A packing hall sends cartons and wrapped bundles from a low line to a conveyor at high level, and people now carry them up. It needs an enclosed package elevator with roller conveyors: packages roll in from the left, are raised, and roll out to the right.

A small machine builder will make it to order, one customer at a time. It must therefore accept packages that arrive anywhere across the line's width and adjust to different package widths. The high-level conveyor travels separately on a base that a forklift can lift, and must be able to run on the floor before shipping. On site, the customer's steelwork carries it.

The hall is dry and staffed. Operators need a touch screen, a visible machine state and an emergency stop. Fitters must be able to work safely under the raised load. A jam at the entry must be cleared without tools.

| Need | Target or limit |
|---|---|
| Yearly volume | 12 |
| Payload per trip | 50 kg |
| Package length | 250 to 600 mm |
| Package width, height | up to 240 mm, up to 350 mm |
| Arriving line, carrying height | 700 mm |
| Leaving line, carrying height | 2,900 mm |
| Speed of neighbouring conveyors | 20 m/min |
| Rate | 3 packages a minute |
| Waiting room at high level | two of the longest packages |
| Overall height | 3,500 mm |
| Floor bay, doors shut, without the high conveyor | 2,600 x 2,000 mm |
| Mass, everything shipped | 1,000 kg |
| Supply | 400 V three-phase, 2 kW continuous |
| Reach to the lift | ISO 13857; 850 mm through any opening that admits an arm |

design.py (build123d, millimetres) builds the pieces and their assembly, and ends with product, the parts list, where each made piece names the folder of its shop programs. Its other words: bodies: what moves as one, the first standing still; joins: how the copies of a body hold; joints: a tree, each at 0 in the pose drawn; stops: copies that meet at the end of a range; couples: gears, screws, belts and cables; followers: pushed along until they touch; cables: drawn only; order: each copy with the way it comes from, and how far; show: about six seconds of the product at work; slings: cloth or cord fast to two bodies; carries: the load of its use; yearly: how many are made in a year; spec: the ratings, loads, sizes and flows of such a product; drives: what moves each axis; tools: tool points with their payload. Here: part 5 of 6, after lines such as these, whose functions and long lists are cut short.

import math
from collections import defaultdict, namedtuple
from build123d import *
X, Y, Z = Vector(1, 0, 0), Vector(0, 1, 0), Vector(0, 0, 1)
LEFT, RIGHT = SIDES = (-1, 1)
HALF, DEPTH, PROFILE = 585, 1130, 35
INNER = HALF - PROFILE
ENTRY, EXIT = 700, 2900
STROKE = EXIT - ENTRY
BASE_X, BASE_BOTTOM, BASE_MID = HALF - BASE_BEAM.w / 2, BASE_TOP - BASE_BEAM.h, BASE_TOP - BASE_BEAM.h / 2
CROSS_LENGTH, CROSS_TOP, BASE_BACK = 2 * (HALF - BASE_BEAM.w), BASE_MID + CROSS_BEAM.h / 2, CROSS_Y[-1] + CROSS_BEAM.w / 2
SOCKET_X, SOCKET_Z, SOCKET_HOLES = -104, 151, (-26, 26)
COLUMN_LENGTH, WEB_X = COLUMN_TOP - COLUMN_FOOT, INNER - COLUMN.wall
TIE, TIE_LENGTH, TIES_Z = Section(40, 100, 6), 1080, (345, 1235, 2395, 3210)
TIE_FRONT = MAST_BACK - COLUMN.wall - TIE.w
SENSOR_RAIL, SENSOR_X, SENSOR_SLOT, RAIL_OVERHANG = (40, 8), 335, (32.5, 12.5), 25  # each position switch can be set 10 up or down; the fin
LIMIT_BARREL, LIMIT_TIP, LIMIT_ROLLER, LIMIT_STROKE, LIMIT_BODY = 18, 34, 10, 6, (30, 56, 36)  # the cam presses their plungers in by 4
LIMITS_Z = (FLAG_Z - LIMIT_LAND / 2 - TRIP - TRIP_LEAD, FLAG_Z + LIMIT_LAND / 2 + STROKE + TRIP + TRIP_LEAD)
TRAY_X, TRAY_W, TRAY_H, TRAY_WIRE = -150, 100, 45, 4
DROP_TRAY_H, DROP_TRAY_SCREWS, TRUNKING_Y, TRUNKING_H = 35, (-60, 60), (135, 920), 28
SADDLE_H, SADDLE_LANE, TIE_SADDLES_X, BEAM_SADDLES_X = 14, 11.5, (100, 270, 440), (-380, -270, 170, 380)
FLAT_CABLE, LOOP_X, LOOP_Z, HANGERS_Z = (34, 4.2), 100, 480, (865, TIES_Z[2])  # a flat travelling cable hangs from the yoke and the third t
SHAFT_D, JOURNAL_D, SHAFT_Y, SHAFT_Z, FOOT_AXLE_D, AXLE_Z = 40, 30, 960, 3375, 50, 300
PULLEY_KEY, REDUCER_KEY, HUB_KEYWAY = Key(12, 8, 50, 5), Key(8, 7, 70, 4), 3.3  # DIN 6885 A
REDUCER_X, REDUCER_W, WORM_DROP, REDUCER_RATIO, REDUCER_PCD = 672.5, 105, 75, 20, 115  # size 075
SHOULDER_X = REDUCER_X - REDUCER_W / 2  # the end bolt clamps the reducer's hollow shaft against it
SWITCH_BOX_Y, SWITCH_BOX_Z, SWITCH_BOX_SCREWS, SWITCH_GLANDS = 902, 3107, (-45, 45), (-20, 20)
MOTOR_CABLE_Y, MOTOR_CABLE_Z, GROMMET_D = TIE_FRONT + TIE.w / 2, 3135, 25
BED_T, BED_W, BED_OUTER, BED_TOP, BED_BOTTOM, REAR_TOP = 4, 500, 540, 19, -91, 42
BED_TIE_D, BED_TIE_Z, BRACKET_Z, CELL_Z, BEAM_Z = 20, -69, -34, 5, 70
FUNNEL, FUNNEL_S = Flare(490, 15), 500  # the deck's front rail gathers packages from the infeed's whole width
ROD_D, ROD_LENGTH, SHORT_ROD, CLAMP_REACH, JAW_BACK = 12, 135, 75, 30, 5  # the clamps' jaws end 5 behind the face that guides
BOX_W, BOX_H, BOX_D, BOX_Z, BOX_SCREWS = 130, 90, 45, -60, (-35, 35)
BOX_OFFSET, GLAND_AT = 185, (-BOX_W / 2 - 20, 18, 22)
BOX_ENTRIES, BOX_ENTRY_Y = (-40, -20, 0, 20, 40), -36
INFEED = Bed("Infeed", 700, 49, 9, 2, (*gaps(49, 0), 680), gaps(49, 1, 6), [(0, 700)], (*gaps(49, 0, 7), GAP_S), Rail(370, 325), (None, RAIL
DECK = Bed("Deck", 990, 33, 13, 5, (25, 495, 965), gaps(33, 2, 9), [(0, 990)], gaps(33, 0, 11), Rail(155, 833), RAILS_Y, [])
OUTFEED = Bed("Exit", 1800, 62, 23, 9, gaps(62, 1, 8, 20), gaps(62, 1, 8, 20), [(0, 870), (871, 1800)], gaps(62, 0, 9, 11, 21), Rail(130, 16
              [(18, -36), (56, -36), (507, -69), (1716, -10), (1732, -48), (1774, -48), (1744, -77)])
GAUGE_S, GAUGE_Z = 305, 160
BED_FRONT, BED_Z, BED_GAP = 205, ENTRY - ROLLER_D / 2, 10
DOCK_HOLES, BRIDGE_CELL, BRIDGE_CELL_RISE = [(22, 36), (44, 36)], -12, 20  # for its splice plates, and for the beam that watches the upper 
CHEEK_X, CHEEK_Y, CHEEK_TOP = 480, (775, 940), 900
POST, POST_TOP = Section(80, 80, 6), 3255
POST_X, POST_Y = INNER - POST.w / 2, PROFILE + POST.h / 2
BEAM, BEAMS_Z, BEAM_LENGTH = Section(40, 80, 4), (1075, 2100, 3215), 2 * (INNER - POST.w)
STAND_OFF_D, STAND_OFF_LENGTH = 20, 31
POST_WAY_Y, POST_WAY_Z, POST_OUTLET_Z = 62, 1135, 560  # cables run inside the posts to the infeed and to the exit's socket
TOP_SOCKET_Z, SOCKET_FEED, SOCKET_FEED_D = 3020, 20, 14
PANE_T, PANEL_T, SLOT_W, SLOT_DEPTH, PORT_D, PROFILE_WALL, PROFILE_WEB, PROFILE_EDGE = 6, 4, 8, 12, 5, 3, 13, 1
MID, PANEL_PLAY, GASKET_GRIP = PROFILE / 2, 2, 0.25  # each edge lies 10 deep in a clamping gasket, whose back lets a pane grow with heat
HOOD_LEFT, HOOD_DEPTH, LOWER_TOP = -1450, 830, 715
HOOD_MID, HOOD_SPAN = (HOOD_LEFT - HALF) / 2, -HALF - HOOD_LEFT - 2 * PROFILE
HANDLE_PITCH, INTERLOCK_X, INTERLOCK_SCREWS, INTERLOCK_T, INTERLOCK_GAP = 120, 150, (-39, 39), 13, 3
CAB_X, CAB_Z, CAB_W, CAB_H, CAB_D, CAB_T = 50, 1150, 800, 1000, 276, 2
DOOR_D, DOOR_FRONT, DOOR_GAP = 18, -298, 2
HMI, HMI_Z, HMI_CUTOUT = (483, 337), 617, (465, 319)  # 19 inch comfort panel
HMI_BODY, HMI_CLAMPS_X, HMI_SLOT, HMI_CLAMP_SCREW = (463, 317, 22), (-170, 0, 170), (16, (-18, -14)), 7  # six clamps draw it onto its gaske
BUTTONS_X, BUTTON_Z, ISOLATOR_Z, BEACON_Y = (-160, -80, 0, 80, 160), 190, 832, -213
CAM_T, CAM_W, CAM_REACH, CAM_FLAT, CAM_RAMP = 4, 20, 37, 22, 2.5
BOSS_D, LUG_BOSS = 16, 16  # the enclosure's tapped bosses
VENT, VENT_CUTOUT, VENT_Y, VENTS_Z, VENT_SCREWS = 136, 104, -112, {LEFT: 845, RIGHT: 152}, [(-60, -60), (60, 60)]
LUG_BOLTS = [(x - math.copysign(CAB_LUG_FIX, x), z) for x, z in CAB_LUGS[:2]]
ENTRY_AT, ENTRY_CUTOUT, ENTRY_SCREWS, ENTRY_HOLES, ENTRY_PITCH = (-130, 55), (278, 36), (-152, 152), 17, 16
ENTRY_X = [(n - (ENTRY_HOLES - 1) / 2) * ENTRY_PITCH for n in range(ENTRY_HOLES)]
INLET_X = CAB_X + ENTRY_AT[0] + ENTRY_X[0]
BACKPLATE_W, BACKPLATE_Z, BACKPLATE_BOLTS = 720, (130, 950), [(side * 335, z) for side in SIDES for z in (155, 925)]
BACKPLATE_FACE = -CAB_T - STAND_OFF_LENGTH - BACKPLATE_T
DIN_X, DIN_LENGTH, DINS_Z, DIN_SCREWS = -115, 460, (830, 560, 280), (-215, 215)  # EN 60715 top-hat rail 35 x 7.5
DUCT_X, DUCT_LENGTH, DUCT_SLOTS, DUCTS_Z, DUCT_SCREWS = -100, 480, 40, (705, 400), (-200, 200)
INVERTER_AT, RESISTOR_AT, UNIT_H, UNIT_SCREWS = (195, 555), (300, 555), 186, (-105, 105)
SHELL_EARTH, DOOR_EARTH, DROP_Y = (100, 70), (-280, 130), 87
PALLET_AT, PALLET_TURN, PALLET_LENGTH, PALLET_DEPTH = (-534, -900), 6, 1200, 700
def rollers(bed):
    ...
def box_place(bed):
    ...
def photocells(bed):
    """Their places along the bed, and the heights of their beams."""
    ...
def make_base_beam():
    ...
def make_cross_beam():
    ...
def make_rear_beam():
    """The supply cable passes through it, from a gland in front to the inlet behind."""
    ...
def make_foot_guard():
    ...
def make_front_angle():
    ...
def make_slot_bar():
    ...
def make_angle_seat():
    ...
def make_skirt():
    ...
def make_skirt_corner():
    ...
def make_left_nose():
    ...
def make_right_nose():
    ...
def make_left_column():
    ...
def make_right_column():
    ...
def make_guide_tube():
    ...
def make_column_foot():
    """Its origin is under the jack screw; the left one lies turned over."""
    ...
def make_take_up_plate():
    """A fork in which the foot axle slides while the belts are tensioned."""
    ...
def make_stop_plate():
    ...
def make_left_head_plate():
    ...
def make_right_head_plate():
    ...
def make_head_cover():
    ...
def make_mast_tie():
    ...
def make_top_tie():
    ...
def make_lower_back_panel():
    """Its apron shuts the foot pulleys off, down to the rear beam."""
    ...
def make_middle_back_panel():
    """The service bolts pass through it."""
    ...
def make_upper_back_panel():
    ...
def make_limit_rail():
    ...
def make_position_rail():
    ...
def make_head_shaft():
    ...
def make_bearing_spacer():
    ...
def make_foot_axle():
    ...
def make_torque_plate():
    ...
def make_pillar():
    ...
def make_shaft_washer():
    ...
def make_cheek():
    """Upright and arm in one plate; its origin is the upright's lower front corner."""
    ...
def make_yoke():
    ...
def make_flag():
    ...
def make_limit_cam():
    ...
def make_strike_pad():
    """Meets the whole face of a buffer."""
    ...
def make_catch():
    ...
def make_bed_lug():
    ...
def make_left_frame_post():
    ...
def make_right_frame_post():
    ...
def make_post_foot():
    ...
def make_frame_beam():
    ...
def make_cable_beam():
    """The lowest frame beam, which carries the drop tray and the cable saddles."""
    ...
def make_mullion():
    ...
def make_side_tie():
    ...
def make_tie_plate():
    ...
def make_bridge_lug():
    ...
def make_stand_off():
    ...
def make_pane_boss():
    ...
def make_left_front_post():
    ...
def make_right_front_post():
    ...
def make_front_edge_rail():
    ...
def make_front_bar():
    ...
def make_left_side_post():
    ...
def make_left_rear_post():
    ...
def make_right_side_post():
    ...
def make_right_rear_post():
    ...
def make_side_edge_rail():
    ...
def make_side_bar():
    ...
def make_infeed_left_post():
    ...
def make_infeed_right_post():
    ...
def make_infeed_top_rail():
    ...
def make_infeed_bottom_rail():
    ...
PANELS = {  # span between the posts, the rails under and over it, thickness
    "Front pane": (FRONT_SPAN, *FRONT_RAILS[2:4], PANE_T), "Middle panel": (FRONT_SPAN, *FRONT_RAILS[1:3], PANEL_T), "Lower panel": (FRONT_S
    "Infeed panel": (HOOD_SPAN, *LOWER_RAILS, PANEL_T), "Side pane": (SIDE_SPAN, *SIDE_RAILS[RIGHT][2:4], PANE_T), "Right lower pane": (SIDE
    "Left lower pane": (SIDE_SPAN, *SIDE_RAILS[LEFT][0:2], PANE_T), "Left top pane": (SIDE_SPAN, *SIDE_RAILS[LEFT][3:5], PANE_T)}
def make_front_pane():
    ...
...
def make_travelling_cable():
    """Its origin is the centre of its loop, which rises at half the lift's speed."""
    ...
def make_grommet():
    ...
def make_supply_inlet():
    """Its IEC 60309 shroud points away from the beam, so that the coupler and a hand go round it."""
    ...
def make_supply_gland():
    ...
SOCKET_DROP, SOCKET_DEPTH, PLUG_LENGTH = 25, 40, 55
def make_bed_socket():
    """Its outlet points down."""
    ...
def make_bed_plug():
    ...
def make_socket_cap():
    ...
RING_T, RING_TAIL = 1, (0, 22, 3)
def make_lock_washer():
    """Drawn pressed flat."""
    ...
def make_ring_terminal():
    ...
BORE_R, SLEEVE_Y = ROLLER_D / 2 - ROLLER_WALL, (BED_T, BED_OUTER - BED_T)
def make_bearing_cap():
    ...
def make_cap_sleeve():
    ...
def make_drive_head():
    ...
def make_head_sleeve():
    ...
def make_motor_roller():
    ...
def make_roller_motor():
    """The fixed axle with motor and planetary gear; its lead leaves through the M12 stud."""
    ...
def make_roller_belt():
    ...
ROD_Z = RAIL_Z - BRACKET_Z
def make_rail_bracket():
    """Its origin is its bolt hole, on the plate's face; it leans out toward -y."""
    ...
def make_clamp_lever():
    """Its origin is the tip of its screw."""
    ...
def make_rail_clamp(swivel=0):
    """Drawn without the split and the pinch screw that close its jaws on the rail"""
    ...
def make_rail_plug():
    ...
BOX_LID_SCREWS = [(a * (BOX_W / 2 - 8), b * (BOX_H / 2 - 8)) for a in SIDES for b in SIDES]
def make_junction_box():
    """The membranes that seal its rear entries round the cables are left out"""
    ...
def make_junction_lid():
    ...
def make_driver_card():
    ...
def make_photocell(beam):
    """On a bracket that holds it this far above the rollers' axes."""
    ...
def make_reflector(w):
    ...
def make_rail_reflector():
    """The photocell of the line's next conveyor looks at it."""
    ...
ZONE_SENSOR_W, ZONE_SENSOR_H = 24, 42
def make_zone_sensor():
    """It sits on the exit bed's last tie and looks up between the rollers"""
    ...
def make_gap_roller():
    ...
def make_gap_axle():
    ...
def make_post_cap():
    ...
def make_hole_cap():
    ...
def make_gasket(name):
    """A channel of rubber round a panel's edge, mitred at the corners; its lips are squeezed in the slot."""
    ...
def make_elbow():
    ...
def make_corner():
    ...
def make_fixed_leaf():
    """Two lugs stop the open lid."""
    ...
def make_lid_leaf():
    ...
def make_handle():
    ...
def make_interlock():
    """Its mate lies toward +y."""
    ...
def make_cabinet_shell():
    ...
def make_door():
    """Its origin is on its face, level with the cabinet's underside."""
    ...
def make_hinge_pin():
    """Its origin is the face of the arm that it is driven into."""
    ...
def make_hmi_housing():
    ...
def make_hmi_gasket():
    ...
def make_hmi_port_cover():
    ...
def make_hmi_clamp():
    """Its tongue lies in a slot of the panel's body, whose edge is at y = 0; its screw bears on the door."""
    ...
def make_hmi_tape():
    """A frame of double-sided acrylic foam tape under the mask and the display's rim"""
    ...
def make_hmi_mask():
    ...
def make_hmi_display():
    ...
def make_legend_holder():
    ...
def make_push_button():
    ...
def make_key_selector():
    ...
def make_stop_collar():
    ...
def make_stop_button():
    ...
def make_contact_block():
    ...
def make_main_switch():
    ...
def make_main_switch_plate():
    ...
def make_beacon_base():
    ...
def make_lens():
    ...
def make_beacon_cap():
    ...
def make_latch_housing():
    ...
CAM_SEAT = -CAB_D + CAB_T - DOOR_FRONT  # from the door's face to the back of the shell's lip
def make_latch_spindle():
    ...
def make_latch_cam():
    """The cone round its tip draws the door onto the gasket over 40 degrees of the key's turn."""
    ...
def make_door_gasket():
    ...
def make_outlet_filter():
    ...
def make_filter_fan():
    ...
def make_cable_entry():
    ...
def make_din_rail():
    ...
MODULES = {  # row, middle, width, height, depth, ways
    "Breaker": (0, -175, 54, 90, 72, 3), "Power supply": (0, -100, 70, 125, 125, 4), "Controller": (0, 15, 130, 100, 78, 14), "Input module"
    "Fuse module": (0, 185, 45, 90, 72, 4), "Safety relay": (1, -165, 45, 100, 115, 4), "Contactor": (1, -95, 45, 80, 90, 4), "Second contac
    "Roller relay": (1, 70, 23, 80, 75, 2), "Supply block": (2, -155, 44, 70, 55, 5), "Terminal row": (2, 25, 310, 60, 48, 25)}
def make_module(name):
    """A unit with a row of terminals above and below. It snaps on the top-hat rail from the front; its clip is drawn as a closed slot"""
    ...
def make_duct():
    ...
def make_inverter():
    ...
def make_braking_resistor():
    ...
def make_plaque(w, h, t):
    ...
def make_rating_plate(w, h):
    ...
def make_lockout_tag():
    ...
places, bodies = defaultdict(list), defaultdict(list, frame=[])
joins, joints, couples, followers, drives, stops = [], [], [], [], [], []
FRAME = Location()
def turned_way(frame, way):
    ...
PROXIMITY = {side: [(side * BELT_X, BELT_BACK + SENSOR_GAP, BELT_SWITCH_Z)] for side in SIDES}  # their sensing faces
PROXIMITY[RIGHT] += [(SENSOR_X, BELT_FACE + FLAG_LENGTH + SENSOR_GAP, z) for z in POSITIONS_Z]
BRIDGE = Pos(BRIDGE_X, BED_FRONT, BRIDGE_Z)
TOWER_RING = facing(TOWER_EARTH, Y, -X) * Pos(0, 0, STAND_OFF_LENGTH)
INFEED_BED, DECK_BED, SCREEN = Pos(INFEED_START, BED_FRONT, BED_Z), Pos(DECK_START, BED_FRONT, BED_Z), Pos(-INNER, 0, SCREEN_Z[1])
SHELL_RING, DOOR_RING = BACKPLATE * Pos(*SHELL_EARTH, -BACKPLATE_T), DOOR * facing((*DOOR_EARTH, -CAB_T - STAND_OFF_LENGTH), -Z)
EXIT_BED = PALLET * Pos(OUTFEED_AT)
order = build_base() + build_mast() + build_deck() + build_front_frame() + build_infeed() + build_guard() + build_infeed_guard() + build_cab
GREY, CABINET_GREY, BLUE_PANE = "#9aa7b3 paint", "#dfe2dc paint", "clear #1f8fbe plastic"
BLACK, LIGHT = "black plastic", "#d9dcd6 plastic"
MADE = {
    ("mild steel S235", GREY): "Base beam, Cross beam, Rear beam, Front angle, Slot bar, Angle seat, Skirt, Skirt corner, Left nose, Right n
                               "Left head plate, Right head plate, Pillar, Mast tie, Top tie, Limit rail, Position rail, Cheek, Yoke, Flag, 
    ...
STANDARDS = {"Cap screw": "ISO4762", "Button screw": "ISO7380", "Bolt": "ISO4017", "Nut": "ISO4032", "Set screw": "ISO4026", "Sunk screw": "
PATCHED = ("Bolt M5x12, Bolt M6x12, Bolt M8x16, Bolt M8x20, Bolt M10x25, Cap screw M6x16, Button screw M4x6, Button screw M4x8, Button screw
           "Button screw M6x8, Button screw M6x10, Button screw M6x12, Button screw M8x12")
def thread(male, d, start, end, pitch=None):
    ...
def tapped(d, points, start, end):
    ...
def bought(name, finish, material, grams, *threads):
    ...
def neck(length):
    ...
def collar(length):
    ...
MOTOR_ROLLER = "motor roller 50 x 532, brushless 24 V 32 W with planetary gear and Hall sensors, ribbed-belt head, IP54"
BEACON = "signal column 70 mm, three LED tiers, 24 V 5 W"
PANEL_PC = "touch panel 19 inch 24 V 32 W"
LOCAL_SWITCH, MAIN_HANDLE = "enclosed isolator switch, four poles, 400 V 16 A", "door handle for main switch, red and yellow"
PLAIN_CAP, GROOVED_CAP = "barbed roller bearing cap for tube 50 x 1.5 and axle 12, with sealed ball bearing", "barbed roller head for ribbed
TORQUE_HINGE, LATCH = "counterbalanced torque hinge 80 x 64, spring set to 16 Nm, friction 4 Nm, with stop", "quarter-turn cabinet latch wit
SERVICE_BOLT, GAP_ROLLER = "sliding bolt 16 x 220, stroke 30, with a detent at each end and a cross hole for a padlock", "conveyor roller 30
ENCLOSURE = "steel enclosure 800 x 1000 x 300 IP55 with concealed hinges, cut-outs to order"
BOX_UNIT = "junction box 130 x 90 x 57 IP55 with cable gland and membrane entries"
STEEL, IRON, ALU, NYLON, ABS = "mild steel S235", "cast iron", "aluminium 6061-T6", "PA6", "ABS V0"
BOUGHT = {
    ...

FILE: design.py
    "Drive head": bought(GROOVED_CAP, BLACK, NYLON, 80), "Head sleeve": bought(GROOVED_CAP, "steel", STEEL, 20),
    "Motor roller": bought(MOTOR_ROLLER, "#7d8a86 paint", STEEL, 1000),
    "Roller motor": bought(MOTOR_ROLLER, "steel", STEEL, 1400, thread(True, 12, (0, 0, 0), (0, -14, 0)), thread(False, 8, (0, SLEEVE_Y[1], 0), (0, SLEEVE_Y[1] - 20, 0))),
    "Gap roller": bought(GAP_ROLLER, "#7d8a86 paint", STEEL, 560),
    "Gap axle": bought(GAP_ROLLER, "steel", STEEL, 330, *[thread(False, 6, (0, y, 0), (0, y + way * 15, 0)) for y, way in zip(SLEEVE_Y, (1, -1))]),
    "Roller belt": bought("elastic ribbed belt 2 PJ 290", "black rubber", "rubber EPDM", 4),
    "Rail bracket": bought("side guide bracket for rod 12", BLACK, "PA6-GF30", 150, *[thread(False, 8, (side * 20, -25, ROD_Z), (side * 6, -25, ROD_Z)) for side in SIDES]),
    "Clamp lever": bought("clamp lever M8 x 18", BLACK, "PA6-GF30", 35, thread(True, 8, (0, 0, 18), (0, 0, 0))),
    **{piece: bought(f"open-jaw {piece.lower()} for tube 20, stud M8", "stainless steel", "stainless steel 304", 55, thread(True, 8, (0, -CLAMP_REACH, 0), (0, -CLAMP_REACH - 14, 0))) for piece in ("Rail clamp", "Swivel clamp")},
    "Rail plug": bought("barbed end plug for tube 20 x 1.5", "#b9bcbd plastic", "HDPE", 3),
    "Junction box": bought(BOX_UNIT, LIGHT, ABS, 110, *tapped(4, BOX_LID_SCREWS, BOX_D, BOX_D - 14)), "Junction lid": bought("lid for " + BOX_UNIT, LIGHT, ABS, 55),
    "Driver card": bought("motor roller driver card 24 V 5 A", "#1f6b3a plastic", "PBT-GF30 V0", 70),
    "Photocell": bought("retro-reflective photocell 24 V PNP, on its bracket", "dark grey plastic", ABS, 70),
    "Height photocell": bought("photocell with background suppression 24 V PNP, on its tall bracket", "stainless steel", ABS, 110),
    "Zone sensor": bought("diffuse photocell 24 V PNP with clip for bar 20", "dark grey plastic", ABS, 50),
    "Reflector": bought("reflector 50 x 60 with fixing tab", "white plastic", "acrylic", 25), "Rail reflector": bought("clip-on reflector 72 x 42", "white plastic", NYLON, 25),
    "Narrow reflector": bought("reflector 24 x 60 with fixing tab", "white plastic", "acrylic", 13),
    **{name + " gasket": bought(f"clamping gasket for slot {SLOT_W} and sheet {t}, by the metre", "grey rubber", "rubber EPDM", round(0.12 * (span + upper - lower), -1)) for name, (span, lower, upper, t) in PANELS.items()},
    "Hole cap": bought("barbed cap for hole 11", "#8d909a plastic", NYLON, 1),
    "Post cap": bought("barbed end cap for profile 35", "#8d909a plastic", NYLON, 4),
    "Elbow": bought("ribbed two-way joint for square tube 35 x 2", "#62615a plastic", NYLON, 60), "Corner": bought("ribbed three-way joint for square tube 35 x 2", "#62615a plastic", NYLON, 80),
    "Fixed leaf": bought(TORQUE_HINGE, "stainless steel", "stainless steel 304", 600), "Lid leaf": bought(TORQUE_HINGE, "stainless steel", "stainless steel 304", 150),
    "Handle": bought("bridge handle, centres 120", BLACK, "PA6-GF30", 60, *[thread(False, 6, (side * HANDLE_PITCH / 2, 0, 0), (side * HANDLE_PITCH / 2, -17, 0)) for side in SIDES]),
    "Interlock switch": bought("coded magnetic safety switch 24 V, two channels", "#c8201a plastic", "PBT-GF30", 70),
    "Interlock actuator": bought("coded magnet for safety switch", "#c8201a plastic", "PBT-GF30", 40),
    "Cabinet shell": bought(ENCLOSURE, CABINET_GREY, "steel DC01", 29000, *[thread(False, 8, (x, -CAB_T - STAND_OFF_LENGTH, z), (x, -CAB_T, z)) for x, z in (*BACKPLATE_BOLTS, SHELL_EARTH)],
                            *[thread(False, 8, (x, 0, z), (x, -LUG_BOSS, z)) for x, z in LUG_BOLTS]),
    "Door": bought("door of " + ENCLOSURE, CABINET_GREY, "steel DC01", 11000, *tapped(8, [DOOR_EARTH], -CAB_T - STAND_OFF_LENGTH, -CAB_T)),
    "Hinge pin": bought("knurled hinge pin 5 of the enclosure", "zinc steel", STEEL, 3),
    "HMI housing": bought(PANEL_PC, "#8799a8 paint", "aluminium A380", 5000), "HMI port cover": bought(PANEL_PC, "#26282e plastic", "PC", 6), "HMI gasket": bought(PANEL_PC, "black rubber", "rubber EPDM", 25),
    "HMI clamp": bought("mounting clip of the touch panel", "aluminium", ALU, 5, *tapped(4, [(0, HMI_CLAMP_SCREW)], HMI_SLOT[1][0] - 2, HMI_SLOT[1][1] + 2)),
    "HMI mask": bought(PANEL_PC, "#26282e plastic", "PC", 60), "HMI display": bought(PANEL_PC, "#8f98ab plastic", "PC", 1500), "HMI tape": bought(PANEL_PC, "black rubber", "foam", 18),
    "Legend holder": bought("legend holder 30 x 50", BLACK, ABS, 4), "Stop collar": bought("emergency stop collar 62", "#f2d20f plastic", ABS, 6),
    **{f"{colour} button": bought(f"push button head 22 mm, {colour.lower()}", f"{shade} plastic", NYLON, 18, neck(14)) for colour, shade in (("Yellow", "#e6c419"), ("Green", "#0d9480"), ("White", "white"))},
    "Key selector": bought("key selector head 22 mm", BLACK, NYLON, 45, neck(14)), "Stop button": bought("emergency stop head 22 mm, mushroom 40", "#e2231a plastic", NYLON, 45, neck(14)),
    "Contact block": bought("contact block with holder, two contacts, 24 V 3 A", "dark grey plastic", "PA6 V0", 30, collar(14)),
    "Main switch plate": bought(MAIN_HANDLE, "#f2b50f plastic", ABS, 45, neck(12)), "Main switch knob": bought(MAIN_HANDLE, "#a3161a plastic", ABS, 30),
    "Main switch": bought("main switch, three poles, 400 V 25 A", "dark grey plastic", "PA6 V0", 170, collar(14)),
    "Beacon base": bought(BEACON, BLACK, "PC", 160, neck(12)), "Beacon cap": bought(BEACON, BLACK, "PC", 20),
    **{f"{colour} lens": bought(BEACON, f"{shade} plastic", "PC", 70) for colour, shade in (("Red", "#dc1424"), ("Green", "#0e9c84"), ("Amber", "#f07d12"))},
    "Latch housing": bought(LATCH, BLACK, "PA6-GF30", 20, neck(20)), "Latch spindle": bought(LATCH, "blackened steel", "zinc", 25, *tapped(5, [(0, 0)], -CAM_SEAT - CAM_T, -CAM_SEAT + 9)),
    "Latch cam": bought("ramped cam 37 for quarter-turn latch", "zinc steel", STEEL, 25),
    "Door gasket": bought("soft foam door gasket 10 x 8", "black rubber", "foam", 80),
    "Outlet filter": bought("outlet filter with louvres, 136 x 136", "#d5d5c8 plastic", ABS, 150, *tapped(4, VENT_SCREWS, 0, 10)),
    "Filter fan": bought("filter fan 136 x 136, 24 V 5 W, 55 m3/h", "#d5d5c8 plastic", ABS, 450, *tapped(4, VENT_SCREWS, 0, 10)),
    "Cable entry": bought(f"cable entry frame with {ENTRY_HOLES} grommets and strain relief", BLACK, NYLON, 180, *tapped(5, [(x, 0) for x in ENTRY_SCREWS], 0, 12)),
    "DIN rail": bought("top-hat rail 35 x 7.5", "zinc steel", STEEL, 160), "Duct": bought("slotted wiring duct 40 x 60", "grey plastic", "PVC", 190),
    "Breaker": bought("circuit breaker, three poles, 400 V 10 A", LIGHT, "PA6 V0", 380), "Power supply": bought("power supply 400 V to 24 V 20 A", "aluminium", ALU, 1300),
    "Controller": bought("programmable controller 24 V, 14 inputs, 10 outputs", "#4a5560 plastic", ABS, 550), "Input module": bought("controller module 24 V, 8 inputs, 8 outputs", "#4a5560 plastic", ABS, 300),
    "Fuse module": bought("electronic fuse 24 V, four channels to 6 A", "#4a5560 plastic", ABS, 170), "Safety relay": bought("safety relay 24 V, two channels, with monitored reset and feedback loop", "#f2d20f plastic", ABS, 300),
    **{piece: bought("contactor 400 V 9 A, coil 24 V, with mirror contact", LIGHT, "PA6 V0", 350) for piece in ("Contactor", "Second contactor")},
    "Brake relay": bought("brake relay with rectifier 400 V 1 A, coil 24 V", "#2a62a8 plastic", "PA6 V0", 100), "Roller relay": bought("power relay with linked contacts, four poles, 24 V 10 A", "#2a62a8 plastic", "PA6 V0", 100),
    "Supply block": bought("covered supply terminal block, five poles, 400 V 32 A", "#f2d20f plastic", "PA6 V0", 120), "Terminal row": bought("terminal block, 50 ways of 2.5 mm2, 400 V 24 A", "grey plastic", "PA6 V0", 500),
    "Inverter": bought("frequency inverter 400 V 1.5 kW 4.1 A with brake chopper and safe torque off", "#3a4048 plastic", ABS, 1700), "Braking resistor": bought("braking resistor 200 ohm 200 W with thermostat", "aluminium", ALU, 700),
    "Rating plate": bought("self-adhesive rating plate 100 x 70", "aluminium", ALU, 10), "Warning plate": bought("self-adhesive plate 76 x 90", "#d81b4a plastic", "PVC", 8),
    "Exit rating plate": bought("self-adhesive rating plate 100 x 55", "aluminium", ALU, 8), "Lock-out tag": bought("lock-out tag", "#d81b3a plastic", "PVC", 6), "Tie mount": bought("self-adhesive tie mount 28 x 28", "white plastic", ABS, 3),
}
for name in MODULES:
    BOUGHT[name]["bought"] += ", with rail clip"
pieces = {name: {"folder": name.lower().replace(" ", "_").replace("-", "_"), "material": material, "finish": finish} for (material, finish), names in MADE.items() for name in names.split(", ")}
pieces |= BOUGHT | {name: {"bought": f"{STANDARDS[name.rpartition(' ')[0]]} {name.rpartition(' ')[2]}"} for name in places if name not in pieces and name not in BOUGHT}
for name in PATCHED.split(", "):
    pieces[name]["bought"] += " with nylon patch DIN 267-28"

# ================================================================ Electrics
#
# 400 V 3~ 16 A   supply inlet > gland > trunking > covered supply block > main switch > breaker 10 A, 5 x 2.5 mm2 with earth; earth wires go to studs in the cabinet, on its door and on the tower
#   lift motor    1.1 kW, 2.6 A, 3.9 A peak: breaker > contactor > inverter 4.1 A > local isolator > terminal box, 4 x 1.5 mm2 screened
#   brake         180 V DC 0.2 A, applied by its springs: contactor > second contactor > brake relay > local isolator > terminal box, 3 x 0.75 mm2
#   resistor      on the inverter's chopper; it takes the energy of descent. Its thermostat lies in the contactor's coil, and so takes the inverter off the mains
# 24 V DC 20 A    power supply, behind the breaker > fuse module: 6 A for each bed, 4 A for the controls
#   motor rollers 3 x 2 A, 3 x 4 A peak: roller relay > one driver card in each bed's junction box, 2 x 1.5 mm2 and 7 signal cores; the deck's through the travelling cable, two cores a pole,
#                 the exit's by a plug: in the socket beside the bridge when it is fitted, in the one under the base for trials on the floor
#   controls      2.5 A: controller, its module, touch panel, safety relay, signal column and fan
#   inputs (21)   4 position and 2 belt switches, through the beds' cables; the line's ready signal; key selector and 2 buttons; the contactor's mirror contact,
#                 the safety relay's and the inverter's state. The lift moves only while the beams in both gaps are clear, and the deck discharges only while the exit is free
#   stop circuit  stop button, hood switch and both final limits in series > safety relay, two channels > both torque-off inputs of the inverter, and the coils of the second contactor
#                 and of the roller relay, whose mirror contacts close its feedback loop. It comes back only on release of the white reset button

cables = []
BLACK_CABLE, GREY_CABLE, EARTH_WIRE = "black rubber", "#d2d3ca plastic", "#8fb52a plastic"


def waypoint(body, point, way, frame=FRAME):
    return [body, [round(v, 1) for v in (frame * Pos(point)).position], [round(v, 3) for v in turned_way(frame, way.normalized())]]


def run(d, corners, body="frame", frame=FRAME):
    """The waypoints of a cable that runs straight between these corners and rounds each with 3.3 diameters' radius."""
    corners = [Vector(*p) for p in corners]
    ways = [(b - a).normalized() for a, b in zip(corners, corners[1:])]
    stations = [(corners[0], ways[0])]
    for corner, before, after in zip(corners[1:], ways, ways[1:]):
        lead = 3.3 * d * math.tan(math.radians(before.get_angle(after)) / 2)
        stations += [(corner - before * lead, before), (corner + after * lead, after)]
    stations.append((corners[-1], ways[-1]))
    return [waypoint(body, point, way, frame) for n, (point, way) in enumerate(stations) if n == 0 or (point - stations[n - 1][0]).length > 0.5]


def cable(d, finish, *runs):
    cables.append({"d": d, "finish": finish, "through": [point for part in runs for point in part]})


def terminal(unit, up, dx=0, depth=28):
    """A point on the top (up = 1) or the underside of a unit on the backplate."""
    if unit in MODULES:
        row, x, _, h, *_ = MODULES[unit]
        x, z = DIN_X + x, DINS_Z[row] + up * h / 2
    else:
        x, z = INVERTER_AT if unit == "Inverter" else RESISTOR_AT
        z += up * UNIT_H / 2
    return Vector(CAB_X + x + dx, BACKPLATE_FACE - depth, CAB_Z + z)


def into_duct(end, duct, lane):
    """The corners from a terminal through the nearest slot of a duct."""
    slot, z = CAB_X + round((end.X - CAB_X) / DUCT_SLOTS) * DUCT_SLOTS, CAB_Z + DUCTS_Z[duct]
    way = math.copysign(1, z - end.Z)
    jog = [end + Z * way * 8, (slot, end.Y, z - way * 32)] if abs(slot - end.X) > 4 else []
    return [end, *jog, (slot if jog else end.X, end.Y, z + lane)]


def wire_backplate():
    upper = [(("Breaker", -1, 0), ("Contactor", 1, -10)), (("Breaker", -1, 20), ("Power supply", -1, -25)), (("Power supply", -1, 5), ("Fuse module", -1, 10)),
             (("Fuse module", -1, 10), ("Controller", -1, -20)), (("Fuse module", -1, 10), ("Input module", -1, -5)), (("Fuse module", -1, 10), ("Safety relay", 1, 0)), (("Fuse module", -1, 10), ("Roller relay", 1, 5)),
             (("Controller", -1, 20), ("Inverter", 1, 5)), (("Controller", -1, -20), ("Brake relay", 1, 5)), (("Safety relay", 1, 0), ("Inverter", 1, -25)),
             (("Safety relay", 1, 0), ("Second contactor", 1, -5)), (("Safety relay", 1, 0), ("Roller relay", 1, 5)), (("Fuse module", -1, 10), ("Braking resistor", 1, -15)),
             (("Contactor", 1, 10), ("Input module", -1, -5)), (("Safety relay", 1, 0), ("Controller", -1, -60))]
    lower = [(("Contactor", -1, 10), ("Second contactor", -1, -5)), (("Contactor", -1, 10), ("Inverter", -1, -25)), (("Second contactor", -1, -5), ("Brake relay", -1, 5)),
             (("Inverter", -1, 25), ("Braking resistor", -1, -15)), (("Inverter", -1, 5), ("Terminal row", 1, 130)), (("Brake relay", -1, 5), ("Terminal row", 1, 90)),
             (("Roller relay", -1, 5), ("Terminal row", 1, 10)), (("Safety relay", -1, 0), ("Terminal row", 1, -110)), (("Braking resistor", -1, 20), ("Contactor", -1, 10)),
             (("Safety relay", -1, 0), ("Second contactor", -1, -5)), (("Safety relay", -1, 0), ("Roller relay", -1, 5))]
    for duct, pairs in enumerate((upper, lower)):
        for n, (a, b) in enumerate(pairs):
            depth, lane = 20 + 4 * (n % 8 if duct == 0 else 7 - n % 8), 8 * (n % 3 - 1)
            depth = min(depth, 32) if "Terminal row" in b else depth
            cable(3, BLACK_CABLE, run(3, into_duct(terminal(*a, depth), duct, lane) + into_duct(terminal(*b, depth), duct, lane)[::-1]))
    side = CAB_X - BACKPLATE_W / 2
    for n, (unit, dx, row_dx) in enumerate((("Input module", -5, -70), ("Fuse module", 10, -30))):  # round the ducts' left end
        a, b = into_duct(terminal(unit, -1, dx, 26 - 5 * n), 0, 4), into_duct(terminal("Terminal row", 1, row_dx, 26 - 5 * n), 1, 4)
        cable(4, BLACK_CABLE, run(4, a + [(side, a[0].Y, a[-1][2]), (side, a[0].Y, b[-1][2])] + b[::-1]))
    start, roof = terminal("Input module", 1, 10), CAB_Z + CAB_H
    cable(5, GREY_CABLE, run(5, [start, (start.X, start.Y, roof - 60), (CAB_X, BEACON_Y, roof - 60), (CAB_X, BEACON_Y, roof - 12)]))
    start, fan = terminal("Terminal row", -1, 145), (CAB_X + CAB_W / 2 - 55, VENT_Y, CAB_Z + VENTS_Z[RIGHT])
    cable(4, GREY_CABLE, run(4, [start, (start.X, start.Y, fan[2]), (fan[0] - 60, *fan[1:]), fan]))


def ring_tail(ring):
    return (ring * Pos(RING_TAIL)).position


def wire_door():
    """Each cable hangs in a loop beside the pivots."""
    inside, crown = DOOR_FRONT + CAB_T, CAB_Z + CAB_H - 70
    buttons = [Vector(CAB_X + x, inside + 32, CAB_Z + BUTTON_Z - 21) for x in BUTTONS_X]
    switch = Vector(CAB_X - 27, inside + 45, CAB_Z + ISOLATOR_Z)
    leads = [(8, BLACK_CABLE, terminal("Supply block", -1, -12, 18), switch - Z * 15, X), (8, BLACK_CABLE, terminal("Breaker", 1), switch + Z * 15, X),
             (6, GREY_CABLE, terminal("Controller", 1), Vector(CAB_X - 165, inside + 45, CAB_Z + HMI_Z), X),
             (5, GREY_CABLE, terminal("Input module", 1, -15, 40), buttons[0], Z), (5, GREY_CABLE, terminal("Terminal row", -1, -125, 18), buttons[-1], Z),
             (3, EARTH_WIRE, terminal("Terminal row", -1, -150, 18), ring_tail(DOOR_RING), Z)]
    for n, (d, finish, start, end, way) in enumerate(leads):
        x, y, top = CAB_X - 325 + 10 * n, -195, CAB_Z + 480
        if start.Z > top:
            fixed = [start, (start.X, start.Y, crown - 10 * n), (x, y, crown - 10 * n), (x, y, top)]
        else:
            fixed = [start, start - Z * 35, (x - 45, -165, start.Z - 35), (x - 45, -165, top + 60), (x, y, top + 60), (x, y, top)]
        door_x, door_y = x + 40, end.Y + 12
        if way == X:
            moving = [(door_x, door_y, top), (door_x, door_y, end.Z), (end.X - 40, end.Y, end.Z), end]
        else:
            moving = [(door_x, door_y, top), (door_x, door_y, top + 40), (door_x + 50, door_y, top + 40), (door_x + 50, door_y, end.Z - 25 - 8 * n), (end.X, end.Y, end.Z - 25 - 8 * n), end]
        cable(d, finish, run(d, fixed), [waypoint("frame", (x + 20, (y + door_y) / 2, top - 150), -Y)], run(d, moving, "door"))
    for a, b in (buttons[0:2], buttons[1:3], buttons[3:5]):  # the reset button shares the stop button's cable
        cable(3, GREY_CABLE, run(3, [a + X * 8, a + Vector(8, 0, -20), b + Vector(-8, 0, -20), b - X * 8], "door"))
    start, stud = terminal("Terminal row", -1, 130, 18), ring_tail(SHELL_RING)
    cable(3, EARTH_WIRE, run(3, [start, (start.X, start.Y, stud.Z + 20), stud + Z * 20, stud]))


def from_cabinet(n, low, drop=DROP_Y):
    """The corners from the terminals through one grommet of the cable entry, and down inside the tower."""
    x, z, start = CAB_X + ENTRY_AT[0] + ENTRY_X[n], CAB_Z + ENTRY_AT[1], terminal("Terminal row" if n else "Supply block", -1, 0, 24)
    return [(x, start.Y, start.Z), (x, start.Y, z), (x, drop, z), (x, drop, low)]


def in_trunking(d):
    return CROSS_TOP + 1.5 + d / 2


def up_the_tray(n, d, x, y, top):
    low = in_trunking(d)
    return from_cabinet(n, low) + [(x, y, low), (x, y, top)]


def into_post(n, d, side, lane, dy, end):
    """Through the saddles on the cable beam and a grommet into a front post, and up or down inside it."""
    y, z, face = PROFILE + BEAM.w / 2 + lane * SADDLE_LANE, BEAMS_Z[0] + (BEAM.h + d + 1) / 2, INNER - POST.w
    return from_cabinet(n, z, y) + [(side * (face - 65), y, z), *((side * x, POST_WAY_Y + dy, POST_WAY_Z) for x in (face - 20, POST_X)), (side * POST_X, POST_WAY_Y + dy, end)]


def to_card(bed, n):
    """The corners by which a cable comes from under a bed into its junction box and to the driver card."""
    s, z = box_place(bed) + BOX_ENTRIES[n], BOX_Z + BOX_ENTRY_Y
    return [(s, 60 - 5 * n, z), (s, -13, z)]


def wire_bed(bed, frame, body):
    s, (gland_s, gland_z, gland_y) = rollers(bed)[bed.motor], GLAND_AT
    middle, r, gland = Vector(s + 35, 0, -44), 38, Vector(box_place(bed) + gland_s, -gland_y, BOX_Z + gland_z)
    coil = [((s, -14, 0), -Y), (middle + Vector(0, -34, r), X), (middle + Vector(r, -28, 0), -Z), (middle + Vector(0, -22, -r), -X), (middle + Vector(-r, -15, 0), Z),
            (middle + Vector(0, -12, r), X), (gland, X), (gland + X * 50, X)]
    cable(5, BLACK_CABLE, [waypoint(body, point, way, frame) for point, way in coil])
    for n, (cell, beam), aside, level in zip((0, 2, 3, 4), photocells(bed), (40, -40, -120, 175), (25, 25, 17, 25)):
        behind, card = to_card(bed, n)
        lead = [(cell, -17, beam - 22), (cell, -17, level), (cell + aside, -17, level), (cell + aside, -17, card[2]), (cell + aside, behind[1], card[2]), behind, card]
        cable(4, BLACK_CABLE, run(4, lead, body, frame))
    if bed is OUTFEED:
        (s, y, low), card = to_card(bed, 4)
        tie, z = bed.ties[-1], BED_TIE_Z + ZONE_SENSOR_H / 2
        cable(4, BLACK_CABLE, run(4, [(tie, (BED_OUTER - ZONE_SENSOR_W) / 2, z), (tie, y, z), (s + 100, y, z), (s + 40, y, low), (s, y, low), card], body, frame))

def wire_tower():
    def world(frame, corners):
        return [(frame * Pos(p)).position for p in corners]

    way = from_cabinet(0, low := in_trunking(12))
    cable(12, BLACK_CABLE, run(12, way + [(INLET_X, TRUNKING_Y[1] + 18, low), (INLET_X, TRUNKING_Y[1] + 80, BASE_MID), (INLET_X, BASE_BACK + 20, BASE_MID)]))
    stud = ring_tail(TOWER_RING)
    cable(4, EARTH_WIRE, run(4, from_cabinet(15, stud.Z + 40) + [stud + Z * 40, stud]))
    # Hood switch and infeed, down the left post and out over the pit screen
    switch = Vector(HOOD_MID + INTERLOCK_X + 44, PROFILE + INTERLOCK_T / 2, LOWER_TOP + MID)
    cable(5, BLACK_CABLE, run(5, into_post(1, 5, LEFT, -1, -5, POST_OUTLET_Z) + [(switch.X + 35, POST_WAY_Y - 5, POST_OUTLET_Z), switch + X * 35, switch]))
    behind, card = world(INFEED_BED, to_card(INFEED, 1))
    x, y = card.X + 180, behind.Y + 50
    cable(8, GREY_CABLE, run(8, into_post(2, 8, LEFT, 1, 4, POST_OUTLET_Z) + [(x, POST_WAY_Y + 4, POST_OUTLET_Z), (x, y, POST_OUTLET_Z), (card.X, y, card.Z), card]))
    # The exit conveyor's two sockets; its lead is 2 m long, of which 1.3 are needed at work, and the rest lies under the base
    way, plug = from_cabinet(6, SOCKET_Z), Vector(SOCKET_X, SOCKET_DEPTH / 2, SOCKET_Z - SOCKET_DROP - PLUG_LENGTH)
    cable(8, GREY_CABLE, run(8, way + [(way[0][0], SOCKET_DEPTH, SOCKET_Z)]))
    feed, cell = Vector(POST_X, PROFILE + POST.h, TOP_SOCKET_Z + SOCKET_FEED), (BRIDGE * Pos(BRIDGE_CELL, -17, BRIDGE_CELL_RISE + BEAM_Z + 20)).position
    cable(8, GREY_CABLE, run(8, into_post(16, 8, RIGHT, 1, 0, feed.Z) + [feed]))
    cable(4, BLACK_CABLE, run(4, [cell, (cell.X, cell.Y, feed.Z), (cell.X, feed.Y + SOCKET_DEPTH, feed.Z)]))
    s, _, z = to_card(OUTFEED, 1)[0]
    edge, card = world(EXIT_BED, [(s, PALLET_DEPTH - 15, z), to_card(OUTFEED, 1)[1]])
    cable(8, GREY_CABLE, run(8, [plug, (plug.X, plug.Y, 4.5), (plug.X, 350, 4.5), (plug.X + 200, 350, 4.5), (edge.X, edge.Y, 4.5), edge, card]))
    # The deck: to and from the ends of the travelling cable
    (near, far), top, (_, card) = STRANDS_Y, HANGERS_Z[1] + 125, world(DECK_BED, to_card(DECK, 1))
    cable(8, GREY_CABLE, run(8, up_the_tray(3, 8, TRAY_X - 40, far - 14, top) + [(LOOP_X, far, top), (LOOP_X, far, STRAND_ENDS_Z[1])]))
    cable(8, GREY_CABLE, run(8, [(LOOP_X, near, STRAND_ENDS_Z[0]), (LOOP_X, near, CHEEK_TOP + 30), (card.X, near - 60, CHEEK_TOP + 30), (card.X, near - 60, card.Z), card], "carriage"))
    # Motor and brake, through the saddles under the top tie and by way of the local isolator
    gland_x, box_x, box_y, lane = SHOULDER_X + 18, REDUCER_X + 95, SHAFT_Y + 153, TIE_FRONT - 13
    for n, d, side, gland, box_z, crest in ((4, 10, -1, SWITCH_GLANDS[0], 40, 110), (5, 7, 1, SWITCH_GLANDS[1], -20, -20)):
        y, gland_y, box_z, sag = MOTOR_CABLE_Y + 5 * side, SWITCH_BOX_Y + gland, SHAFT_Z - WORM_DROP + box_z, 2960 + 10 * side
        out, saddle = MOTOR_CABLE_Z - 12 - 10 * side, (MOTOR_CABLE_Y + side * SADDLE_LANE, TIES_Z[-1] - (TIE.h + d + 1) / 2)
        cable(d, GREY_CABLE, run(d, up_the_tray(n, d, TRAY_X - 20 + 6 * side, lane, out) + [
            (TRAY_X + TRAY_W - 20, lane, out), (TRAY_X + TRAY_W + 40, saddle[0], out), (TIE_SADDLES_X[0] - 40, *saddle), (TIE_SADDLES_X[-1] + 25, *saddle), (WEB_X - 25, y, MOTOR_CABLE_Z),
            (INNER + 40, y, MOTOR_CABLE_Z), (INNER + 45, y - 30, sag), (gland_x, gland_y, sag), (gland_x, gland_y, SWITCH_BOX_Z - 78.5)]))
        top = SHAFT_Z - WORM_DROP + crest
        loop = [(box_x + 35, 1000, 3225), (box_x + 35, 1000, top), (box_x - 20, 1050, top), (box_x - 10, 1050, box_z), (box_x, 1095, box_z)] if crest > 0 else [(box_x, 1020, 3225), (box_x, 1020, box_z)]
        cable(d, GREY_CABLE, run(d, [(gland_x, gland_y, SWITCH_BOX_Z + 78.5), (gland_x, gland_y, 3225), *loop, (box_x, box_y, box_z)]))
    # Final limits, belt switches and position switches; each lead leaves the tray through its floor
    ends = [[(-SENSOR_X + LIMIT_BODY[0] / 2, TIE_FRONT + LIMIT_BODY[2] / 2, z)] for z in LIMITS_Z]
    ends += [[(x, y + 74, z), (x, y + 60, z)] for side in SIDES for x, y, z in PROXIMITY[side]]
    for n, (end, dx) in enumerate(zip(ends, (-6, -1, 4, 9, 27, 32, 37, 42))):
        _, y, z = end[0]
        cable(4, BLACK_CABLE, run(4, up_the_tray(7 + n, 4, TRAY_X + dx, lane, z) + [(TRAY_X + dx, y, z), *end]))


wire_backplate()
wire_door()
wire_tower()
for bed, frame, body in ((INFEED, INFEED_BED, "frame"), (DECK, DECK_BED, "carriage"), (OUTFEED, EXIT_BED, "frame")):
    wire_bed(bed, frame, body)

product = {
    "name": "Package elevator with roller conveyors",
    "yearly": 12,
    "pieces": pieces,
    "bodies": dict(bodies),
    "joins": joins,
    "joints": joints,
    "stops": stops,
    "couples": couples,
    "followers": followers,
    "drives": drives,
    "tools": [{"on": "Deck front plate-1", "at": [0, BED_FRONT + BED_W / 2, ENTRY], "payload_kg": 50}],
    "slings": [["Travelling cable-1", "frame", "carriage"]],
    "cables": cables,
    "order": order,
    "show": [{"move": {"infeed rollers": 1440, "deck rollers": 1440}, "seconds": 1.5, "steady": True},
             {"move": {"lift": STROKE}, "seconds": 2.5},
             {"move": {"deck rollers": 2880, "exit rollers": 1440}, "seconds": 1.5, "steady": True},
             {"move": {"lift": 0}, "seconds": 2}],
    "carries": [{"on": ["Roller tube-5", "Roller tube-6", "Roller tube-7"], "newtons": 500}],
    "spec": {"size": [None, None, 3500], "grams": 1000000, "volts": 400, "watts": 2000},
}


def copies(name, piece):
    return [at * piece for at in places[name]]


if __name__ == "__main__":
    assembly = Compound(children=[
        *copies("Base beam", make_base_beam()),  # Base beam
        *copies("Cross beam", make_cross_beam()),  # Cross beam
        *copies("Rear beam", make_rear_beam()),  # Rear beam
        *copies("Front angle", make_front_angle()),  # Front angle
        *copies("Slot bar", make_slot_bar()),  # Slot bar
        *copies("Skirt", make_skirt()),  # Skirt
        *copies("Left nose", make_left_nose()),  # Left nose
        *copies("Skirt corner", make_skirt_corner()),  # Skirt corner
        *copies("Angle seat", make_angle_seat()),  # Angle seat
        *copies("Right nose", make_right_nose()),  # Right nose
        *copies("Foot guard", make_foot_guard()),  # Foot guard
        *copies("Base foot", make_levelling_foot(*FEET["Base foot"])),  # Base foot
        *copies("Supply inlet", make_supply_inlet()),  # Supply inlet
        *copies("Supply gland", make_supply_gland()),  # Supply gland
        *copies("Bed socket", make_bed_socket()),  # Bed socket
        *copies("Bed plug", make_bed_plug()),  # Bed plug
        *copies("Socket cap", make_socket_cap()),  # Socket cap
        *copies("Trunking", make_trunking()),  # Trunking
        *copies("Left column", make_left_column()),  # Left column
        *copies("Column foot", make_column_foot()),  # Column foot
        *copies("Guide tube", make_guide_tube()),  # Guide tube
        *copies("Left head plate", make_left_head_plate()),  # Left head plate
        *copies("Stop plate", make_stop_plate()),  # Stop plate
        *copies("Take-up plate", make_take_up_plate()),  # Take-up plate
        *copies("Buffer", make_buffer()),  # Buffer
        *copies("Right column", make_right_column()),  # Right column
        *copies("Right head plate", make_right_head_plate()),  # Right head plate
        *copies("Pillar", make_pillar()),  # Pillar
        *copies("Mast tie", make_mast_tie()),  # Mast tie
        *copies("Top tie", make_top_tie()),  # Top tie
        *copies("Yoke", make_yoke()),  # Yoke
        *copies("Cheek", make_cheek()),  # Cheek
        *copies("Limit cam", make_limit_cam()),  # Limit cam
        *copies("Bed lug", make_bed_lug()),  # Bed lug
        *copies("Strike pad", make_strike_pad()),  # Strike pad
        *copies("Catch", make_catch()),  # Catch
        *copies("Guide wheel", make_guide_wheel()),  # Guide wheel
        *copies("Wheel hub", make_wheel_hub()),  # Wheel hub
        *copies("Flag", make_flag()),  # Flag
        *copies("Foot axle", make_foot_axle()),  # Foot axle
        *copies("Idler pulley", make_idler_pulley()),  # Idler pulley
        *copies("Idler hub", make_idler_hub()),  # Idler hub
        *copies("Limit rail", make_limit_rail()),  # Limit rail
        *copies("Proximity switch", make_proximity_switch()),  # Proximity switch
        *copies("Sensor nut", make_sensor_nut()),  # Sensor nut
        *copies("Limit switch", make_limit_switch()),  # Limit switch
        *copies("Limit plunger", make_limit_plunger()),  # Limit plunger
        *copies("Position rail", make_position_rail()),  # Position rail
        *copies("Cable tray", make_cable_tray()),  # Cable tray
        *copies("Cable saddle", make_cable_saddle()),  # Cable saddle
        *copies("Lock body", make_lock_body()),  # Lock body
        *copies("Lock bolt", make_lock_bolt()),  # Lock bolt
        *copies("Head shaft", make_head_shaft()),  # Head shaft
        *copies("Key", make_key(PULLEY_KEY)),  # Key
        *copies("Reducer key", make_key(REDUCER_KEY)),  # Reducer key
        *copies("Drive pulley", make_drive_pulley()),  # Drive pulley
        *copies("Bearing housing", make_bearing_housing()),  # Bearing housing
        *copies("Bearing insert", make_bearing_insert()),  # Bearing insert
        *copies("Bearing spacer", make_bearing_spacer()),  # Bearing spacer
        *copies("Lift belt", make_lift_belt()),  # Lift belt
        *copies("Belt clamp", make_belt_clamp()),  # Belt clamp
        *copies("Reducer case", make_reducer_case()),  # Reducer case
        *copies("Worm wheel", make_worm_wheel()),  # Worm wheel
        *copies("Motor rotor", make_motor_rotor()),  # Motor rotor
        *copies("Motor stator", make_motor_stator()),  # Motor stator
        *copies("Motor brake", make_motor_brake()),  # Motor brake
        *copies("Fan cover", make_fan_cover()),  # Fan cover
        *copies("Local isolator", make_local_isolator()),  # Local isolator
        *copies("Isolator plate", make_isolator_plate()),  # Isolator plate
        *copies("Isolator knob", make_isolator_knob()),  # Isolator knob
        *copies("Torque plate", make_torque_plate()),  # Torque plate
        *copies("Torque bush", make_torque_bush()),  # Torque bush
        *copies("Shaft washer", make_shaft_washer()),  # Shaft washer
        *copies("End cover", make_end_cover()),  # End cover
        *copies("Cable hanger", make_cable_hanger()),  # Cable hanger
        *copies("Travelling cable", make_travelling_cable()),  # Travelling cable
        *copies("Grommet", make_grommet()),  # Grommet
        *copies("Lower back panel", make_lower_back_panel()),  # Lower back panel
        *copies("Middle back panel", make_middle_back_panel()),  # Middle back panel
        *copies("Upper back panel", make_upper_back_panel()),  # Upper back panel
        *copies("Head cover", make_head_cover()),  # Head cover
        *copies("Roller tube", make_roller_tube()),  # Roller tube
        *copies("Drive head", make_drive_head()),  # Drive head
        *copies("Bearing cap", make_bearing_cap()),  # Bearing cap
        *copies("Roller axle", make_roller_axle()),  # Roller axle
        *copies("Head sleeve", make_head_sleeve()),  # Head sleeve
        *copies("Cap sleeve", make_cap_sleeve()),  # Cap sleeve
        *copies("Roller motor", make_roller_motor()),  # Roller motor
        *copies("Motor roller", make_motor_roller()),  # Motor roller
        *copies("Roller belt", make_roller_belt()),  # Roller belt
        *copies("Bed tie", make_bed_tie()),  # Bed tie
        *copies("Deck rear plate", make_deck_rear_plate()),  # Deck rear plate
        *copies("Deck front plate", make_deck_front_plate()),  # Deck front plate
        *copies("Rail bracket", make_rail_bracket()),  # Rail bracket
        *copies("Deck front rail", make_deck_front_rail()),  # Deck front rail
        *copies("Rail plug", make_rail_plug()),  # Rail plug
        *copies("Swivel clamp", make_rail_clamp(FUNNEL.angle)),  # Swivel clamp
        *copies("Short rod", make_short_rod()),  # Short rod
        *copies("Rail clamp", make_rail_clamp()),  # Rail clamp
        *copies("Rail rod", make_rail_rod()),  # Rail rod
        *copies("Clamp lever", make_clamp_lever()),  # Clamp lever
        *copies("Deck rail", make_deck_rail()),  # Deck rail
        *copies("Deck belt guard", make_deck_belt_guard()),  # Deck belt guard
        *copies("Reflector", make_reflector(50)),  # Reflector
        *copies("Photocell", make_photocell(BEAM_Z)),  # Photocell
        *copies("Junction box", make_junction_box()),  # Junction box
        *copies("Driver card", make_driver_card()),  # Driver card
        *copies("Junction lid", make_junction_lid()),  # Junction lid
        *copies("Left frame post", make_left_frame_post()),  # Left frame post
        *copies("Right frame post", make_right_frame_post()),  # Right frame post
        *copies("Cable beam", make_cable_beam()),  # Cable beam
        *copies("Frame beam", make_frame_beam()),  # Frame beam
        *copies("Post foot", make_post_foot()),  # Post foot
        *copies("Pane boss", make_pane_boss()),  # Pane boss
        *copies("Side tie", make_side_tie()),  # Side tie
        *copies("Tie plate", make_tie_plate()),  # Tie plate
        *copies("Bridge lug", make_bridge_lug()),  # Bridge lug
        *copies("Mullion", make_mullion()),  # Mullion
        *copies("Stand-off", make_stand_off()),  # Stand-off
        *copies("Ring terminal", make_ring_terminal()),  # Ring terminal
        *copies("Lock washer", make_lock_washer()),  # Lock washer
        *copies("Gap roller", make_gap_roller()),  # Gap roller
        *copies("Gap axle", make_gap_axle()),  # Gap axle
        *copies("Narrow reflector", make_reflector(24)),  # Narrow reflector
        *copies("Drop tray", make_drop_tray()),  # Drop tray
        *copies("Infeed rear plate", make_infeed_rear_plate()),  # Infeed rear plate
        *copies("Infeed front plate", make_infeed_front_plate()),  # Infeed front plate
        *copies("Infeed rail", make_infeed_rail()),  # Infeed rail
        *copies("Infeed belt guard", make_infeed_belt_guard()),  # Infeed belt guard
        *copies("Height photocell", make_photocell(GAUGE_Z)),  # Height photocell
        *copies("Leg", make_leg()),  # Leg
        *copies("Leg sole", make_leg_sole()),  # Leg sole
        *copies("Leg foot", make_levelling_foot(*FEET["Leg foot"])),  # Leg foot
        *copies("Pit screen", make_pit_screen()),  # Pit screen
        *copies("Left rear post", make_left_rear_post()),  # Left rear post
        *copies("Left side post", make_left_side_post()),  # Left side post
        *copies("Side edge rail", make_side_edge_rail()),  # Side edge rail
        *copies("Side bar", make_side_bar()),  # Side bar
        *copies("Left lower pane", make_left_lower_pane()),  # Left lower pane
        *copies("Left lower pane gasket", make_gasket("Left lower pane")),  # Left lower pane gasket
        *copies("Side pane", make_side_pane()),  # Side pane
        *copies("Side pane gasket", make_gasket("Side pane")),  # Side pane gasket
        *copies("Left top pane", make_left_top_pane()),  # Left top pane
        *copies("Left top pane gasket", make_gasket("Left top pane")),  # Left top pane gasket
        *copies("Post cap", make_post_cap()),  # Post cap
        *copies("Right side post", make_right_side_post()),  # Right side post
        *copies("Right rear post", make_right_rear_post()),  # Right rear post
        *copies("Right lower pane", make_right_lower_pane()),  # Right lower pane
        *copies("Right lower pane gasket", make_gasket("Right lower pane")),  # Right lower pane gasket
        *copies("Left front post", make_left_front_post()),  # Left front post
        *copies("Right front post", make_right_front_post()),  # Right front post
        *copies("Front edge rail", make_front_edge_rail()),  # Front edge rail
        *copies("Front bar", make_front_bar()),  # Front bar
        *copies("Lower panel", make_lower_panel()),  # Lower panel
        *copies("Lower panel gasket", make_gasket("Lower panel")),  # Lower panel gasket
        *copies("Middle panel", make_middle_panel()),  # Middle panel
        *copies("Middle panel gasket", make_gasket("Middle panel")),  # Middle panel gasket
        *copies("Front pane", make_front_pane()),  # Front pane
        *copies("Front pane gasket", make_gasket("Front pane")),  # Front pane gasket
        *copies("Hole cap", make_hole_cap()),  # Hole cap
        *copies("Blank", make_blank()),  # Blank
        *copies("Infeed left post", make_infeed_left_post()),  # Infeed left post
        *copies("Infeed right post", make_infeed_right_post()),  # Infeed right post
        *copies("Infeed bottom rail", make_infeed_bottom_rail()),  # Infeed bottom rail
        *copies("Infeed top rail", make_infeed_top_rail()),  # Infeed top rail
        *copies("Infeed panel", make_infeed_panel()),  # Infeed panel
        *copies("Infeed panel gasket", make_gasket("Infeed panel")),  # Infeed panel gasket
        *copies("Guard sill", make_guard_sill()),  # Guard sill
        *copies("Guard foot", make_levelling_foot(*FEET["Guard foot"])),  # Guard foot
        *copies("Hood front rail", make_hood_front_rail()),  # Hood front rail
        *copies("Hood rear rail", make_hood_rear_rail()),  # Hood rear rail
        *copies("Hood low rail", make_hood_low_rail()),  # Hood low rail
        *copies("Elbow", make_elbow()),  # Elbow
        *copies("Hood upright", make_hood_upright()),  # Hood upright
        *copies("Hood side rail", make_hood_side_rail()),  # Hood side rail
        *copies("Corner", make_corner()),  # Corner
        *copies("Hood rear upright", make_hood_rear_upright()),  # Hood rear upright
        *copies("Rivet nut", make_rivet_nut()),  # Rivet nut
        *copies("Rear pane", make_rear_pane()),  # Rear pane
        *copies("Interlock switch", make_interlock()),  # Interlock switch
        *copies("Strap", make_strap()),  # Strap
        *copies("Hood filler", make_hood_filler()),  # Hood filler
        *copies("Screen strip", make_screen_strip()),  # Screen strip
        *copies("Lid front rail", make_lid_front_rail()),  # Lid front rail
        *copies("Lid rear rail", make_lid_rear_rail()),  # Lid rear rail
        *copies("Lid upright", make_lid_upright()),  # Lid upright
        *copies("Lid side rail", make_lid_side_rail()),  # Lid side rail
        *copies("Lid front pane", make_lid_front_pane()),  # Lid front pane
        *copies("Lid top pane", make_lid_top_pane()),  # Lid top pane
        *copies("Handle", make_handle()),  # Handle
        *copies("Interlock actuator", make_interlock()),  # Interlock actuator
        *copies("Fixed leaf", make_fixed_leaf()),  # Fixed leaf
        *copies("Lid leaf", make_lid_leaf()),  # Lid leaf
        *copies("Cabinet shell", make_cabinet_shell()),  # Cabinet shell
        *copies("Door", make_door()),  # Door
        *copies("Bracket angle", make_bracket_angle()),  # Bracket angle
        *copies("Cabinet bracket", make_cabinet_bracket()),  # Cabinet bracket
        *copies("Cabinet lug", make_cabinet_lug()),  # Cabinet lug
        *copies("Cable entry", make_cable_entry()),  # Cable entry
        *copies("DIN rail", make_din_rail()),  # DIN rail
        *copies("Backplate", make_backplate()),  # Backplate
        *copies("Breaker", make_module("Breaker")),  # Breaker
        *copies("Power supply", make_module("Power supply")),  # Power supply
        *copies("Controller", make_module("Controller")),  # Controller
        *copies("Input module", make_module("Input module")),  # Input module
        *copies("Fuse module", make_module("Fuse module")),  # Fuse module
        *copies("Safety relay", make_module("Safety relay")),  # Safety relay
        *copies("Contactor", make_module("Contactor")),  # Contactor
        *copies("Second contactor", make_module("Second contactor")),  # Second contactor
        *copies("Brake relay", make_module("Brake relay")),  # Brake relay
        *copies("Roller relay", make_module("Roller relay")),  # Roller relay
        *copies("Supply block", make_module("Supply block")),  # Supply block
        *copies("Terminal row", make_module("Terminal row")),  # Terminal row
        *copies("Duct", make_duct()),  # Duct
        *copies("Inverter", make_inverter()),  # Inverter
        *copies("Braking resistor", make_braking_resistor()),  # Braking resistor
        *copies("Outlet filter", make_outlet_filter()),  # Outlet filter
        *copies("Filter fan", make_filter_fan()),  # Filter fan
        *copies("Beacon base", make_beacon_base()),  # Beacon base
        *copies("Red lens", make_lens()),  # Red lens
        *copies("Green lens", make_lens()),  # Green lens
        *copies("Amber lens", make_lens()),  # Amber lens
        *copies("Beacon cap", make_beacon_cap()),  # Beacon cap
        *copies("Panel nut", make_panel_nut()),  # Panel nut
        *copies("Door gasket", make_door_gasket()),  # Door gasket
        *copies("Rating plate", make_rating_plate(100, 70)),  # Rating plate
        *copies("Warning plate", make_plaque(76, 90, 1)),  # Warning plate
        *copies("Lock-out tag", make_lockout_tag()),  # Lock-out tag
        *copies("Tie mount", make_plaque(28, 28, 5)),  # Tie mount
        *copies("HMI housing", make_hmi_housing()),  # HMI housing
        *copies("HMI tape", make_hmi_tape()),  # HMI tape
        *copies("HMI mask", make_hmi_mask()),  # HMI mask
        *copies("HMI display", make_hmi_display()),  # HMI display
        *copies("HMI port cover", make_hmi_port_cover()),  # HMI port cover
        *copies("HMI gasket", make_hmi_gasket()),  # HMI gasket
        *copies("Legend holder", make_legend_holder()),  # Legend holder
        *copies("Stop collar", make_stop_collar()),  # Stop collar
        *copies("Yellow button", make_push_button()),  # Yellow button
        *copies("Key selector", make_key_selector()),  # Key selector
        *copies("Green button", make_push_button()),  # Green button
        *copies("White button", make_push_button()),  # White button
        *copies("Stop button", make_stop_button()),  # Stop button
        *copies("Contact block", make_contact_block()),  # Contact block
        *copies("Main switch plate", make_main_switch_plate()),  # Main switch plate
        *copies("Main switch knob", make_isolator_knob()),  # Main switch knob
        *copies("Main switch", make_main_switch()),  # Main switch
        *copies("HMI clamp", make_hmi_clamp()),  # HMI clamp
        *copies("Latch housing", make_latch_housing()),  # Latch housing
        *copies("Latch spindle", make_latch_spindle()),  # Latch spindle
        *copies("Latch cam", make_latch_cam()),  # Latch cam
        *copies("Hinge pin", make_hinge_pin()),  # Hinge pin
        *copies("Pallet board", make_pallet_board()),  # Pallet board
        *copies("Pallet block", make_pallet_block()),  # Pallet block
        *copies("Pallet filler", make_pallet_filler()),  # Pallet filler
        *copies("Pallet bearer", make_pallet_bearer()),  # Pallet bearer
        *copies("Zone sensor", make_zone_sensor()),  # Zone sensor
        *copies("Exit rear plate", make_exit_rear_plate()),  # Exit rear plate
        *copies("Exit front plate", make_exit_front_plate()),  # Exit front plate
        *copies("Exit rail", make_exit_rail()),  # Exit rail
        *copies("Exit rear rail", make_exit_rear_rail()),  # Exit rear rail
        *copies("Rail reflector", make_rail_reflector()),  # Rail reflector
        *copies("Exit belt guard", make_exit_belt_guard()),  # Exit belt guard
        *copies("Exit end guard", make_exit_end_guard()),  # Exit end guard
        *copies("Exit rating plate", make_rating_plate(100, 55)),  # Exit rating plate
        *copies("Bolt M5x12", make_bolt(5, 12)),  # Bolt M5x12
        *copies("Bolt M6x12", make_bolt(6, 12)),  # Bolt M6x12
        *copies("Bolt M6x16", make_bolt(6, 16)),  # Bolt M6x16
        *copies("Bolt M8x16", make_bolt(8, 16)),  # Bolt M8x16
        *copies("Bolt M8x20", make_bolt(8, 20)),  # Bolt M8x20
        *copies("Bolt M8x25", make_bolt(8, 25)),  # Bolt M8x25
        *copies("Bolt M8x35", make_bolt(8, 35)),  # Bolt M8x35
        *copies("Bolt M10x25", make_bolt(10, 25)),  # Bolt M10x25
        *copies("Bolt M10x90", make_bolt(10, 90)),  # Bolt M10x90
        *copies("Bolt M14x100", make_bolt(14, 100)),  # Bolt M14x100
        *copies("Button screw M4x6", make_button_screw(4, 6)),  # Button screw M4x6
        *copies("Button screw M4x8", make_button_screw(4, 8)),  # Button screw M4x8
        *copies("Button screw M4x10", make_button_screw(4, 10)),  # Button screw M4x10
        *copies("Button screw M4x12", make_button_screw(4, 12)),  # Button screw M4x12
        *copies("Button screw M4x16", make_button_screw(4, 16)),  # Button screw M4x16
        *copies("Button screw M5x8", make_button_screw(5, 8)),  # Button screw M5x8
        *copies("Button screw M5x10", make_button_screw(5, 10)),  # Button screw M5x10
        *copies("Button screw M5x12", make_button_screw(5, 12)),  # Button screw M5x12
        *copies("Button screw M5x16", make_button_screw(5, 16)),  # Button screw M5x16
        *copies("Button screw M5x20", make_button_screw(5, 20)),  # Button screw M5x20
        *copies("Button screw M6x8", make_button_screw(6, 8)),  # Button screw M6x8
        *copies("Button screw M6x10", make_button_screw(6, 10)),  # Button screw M6x10
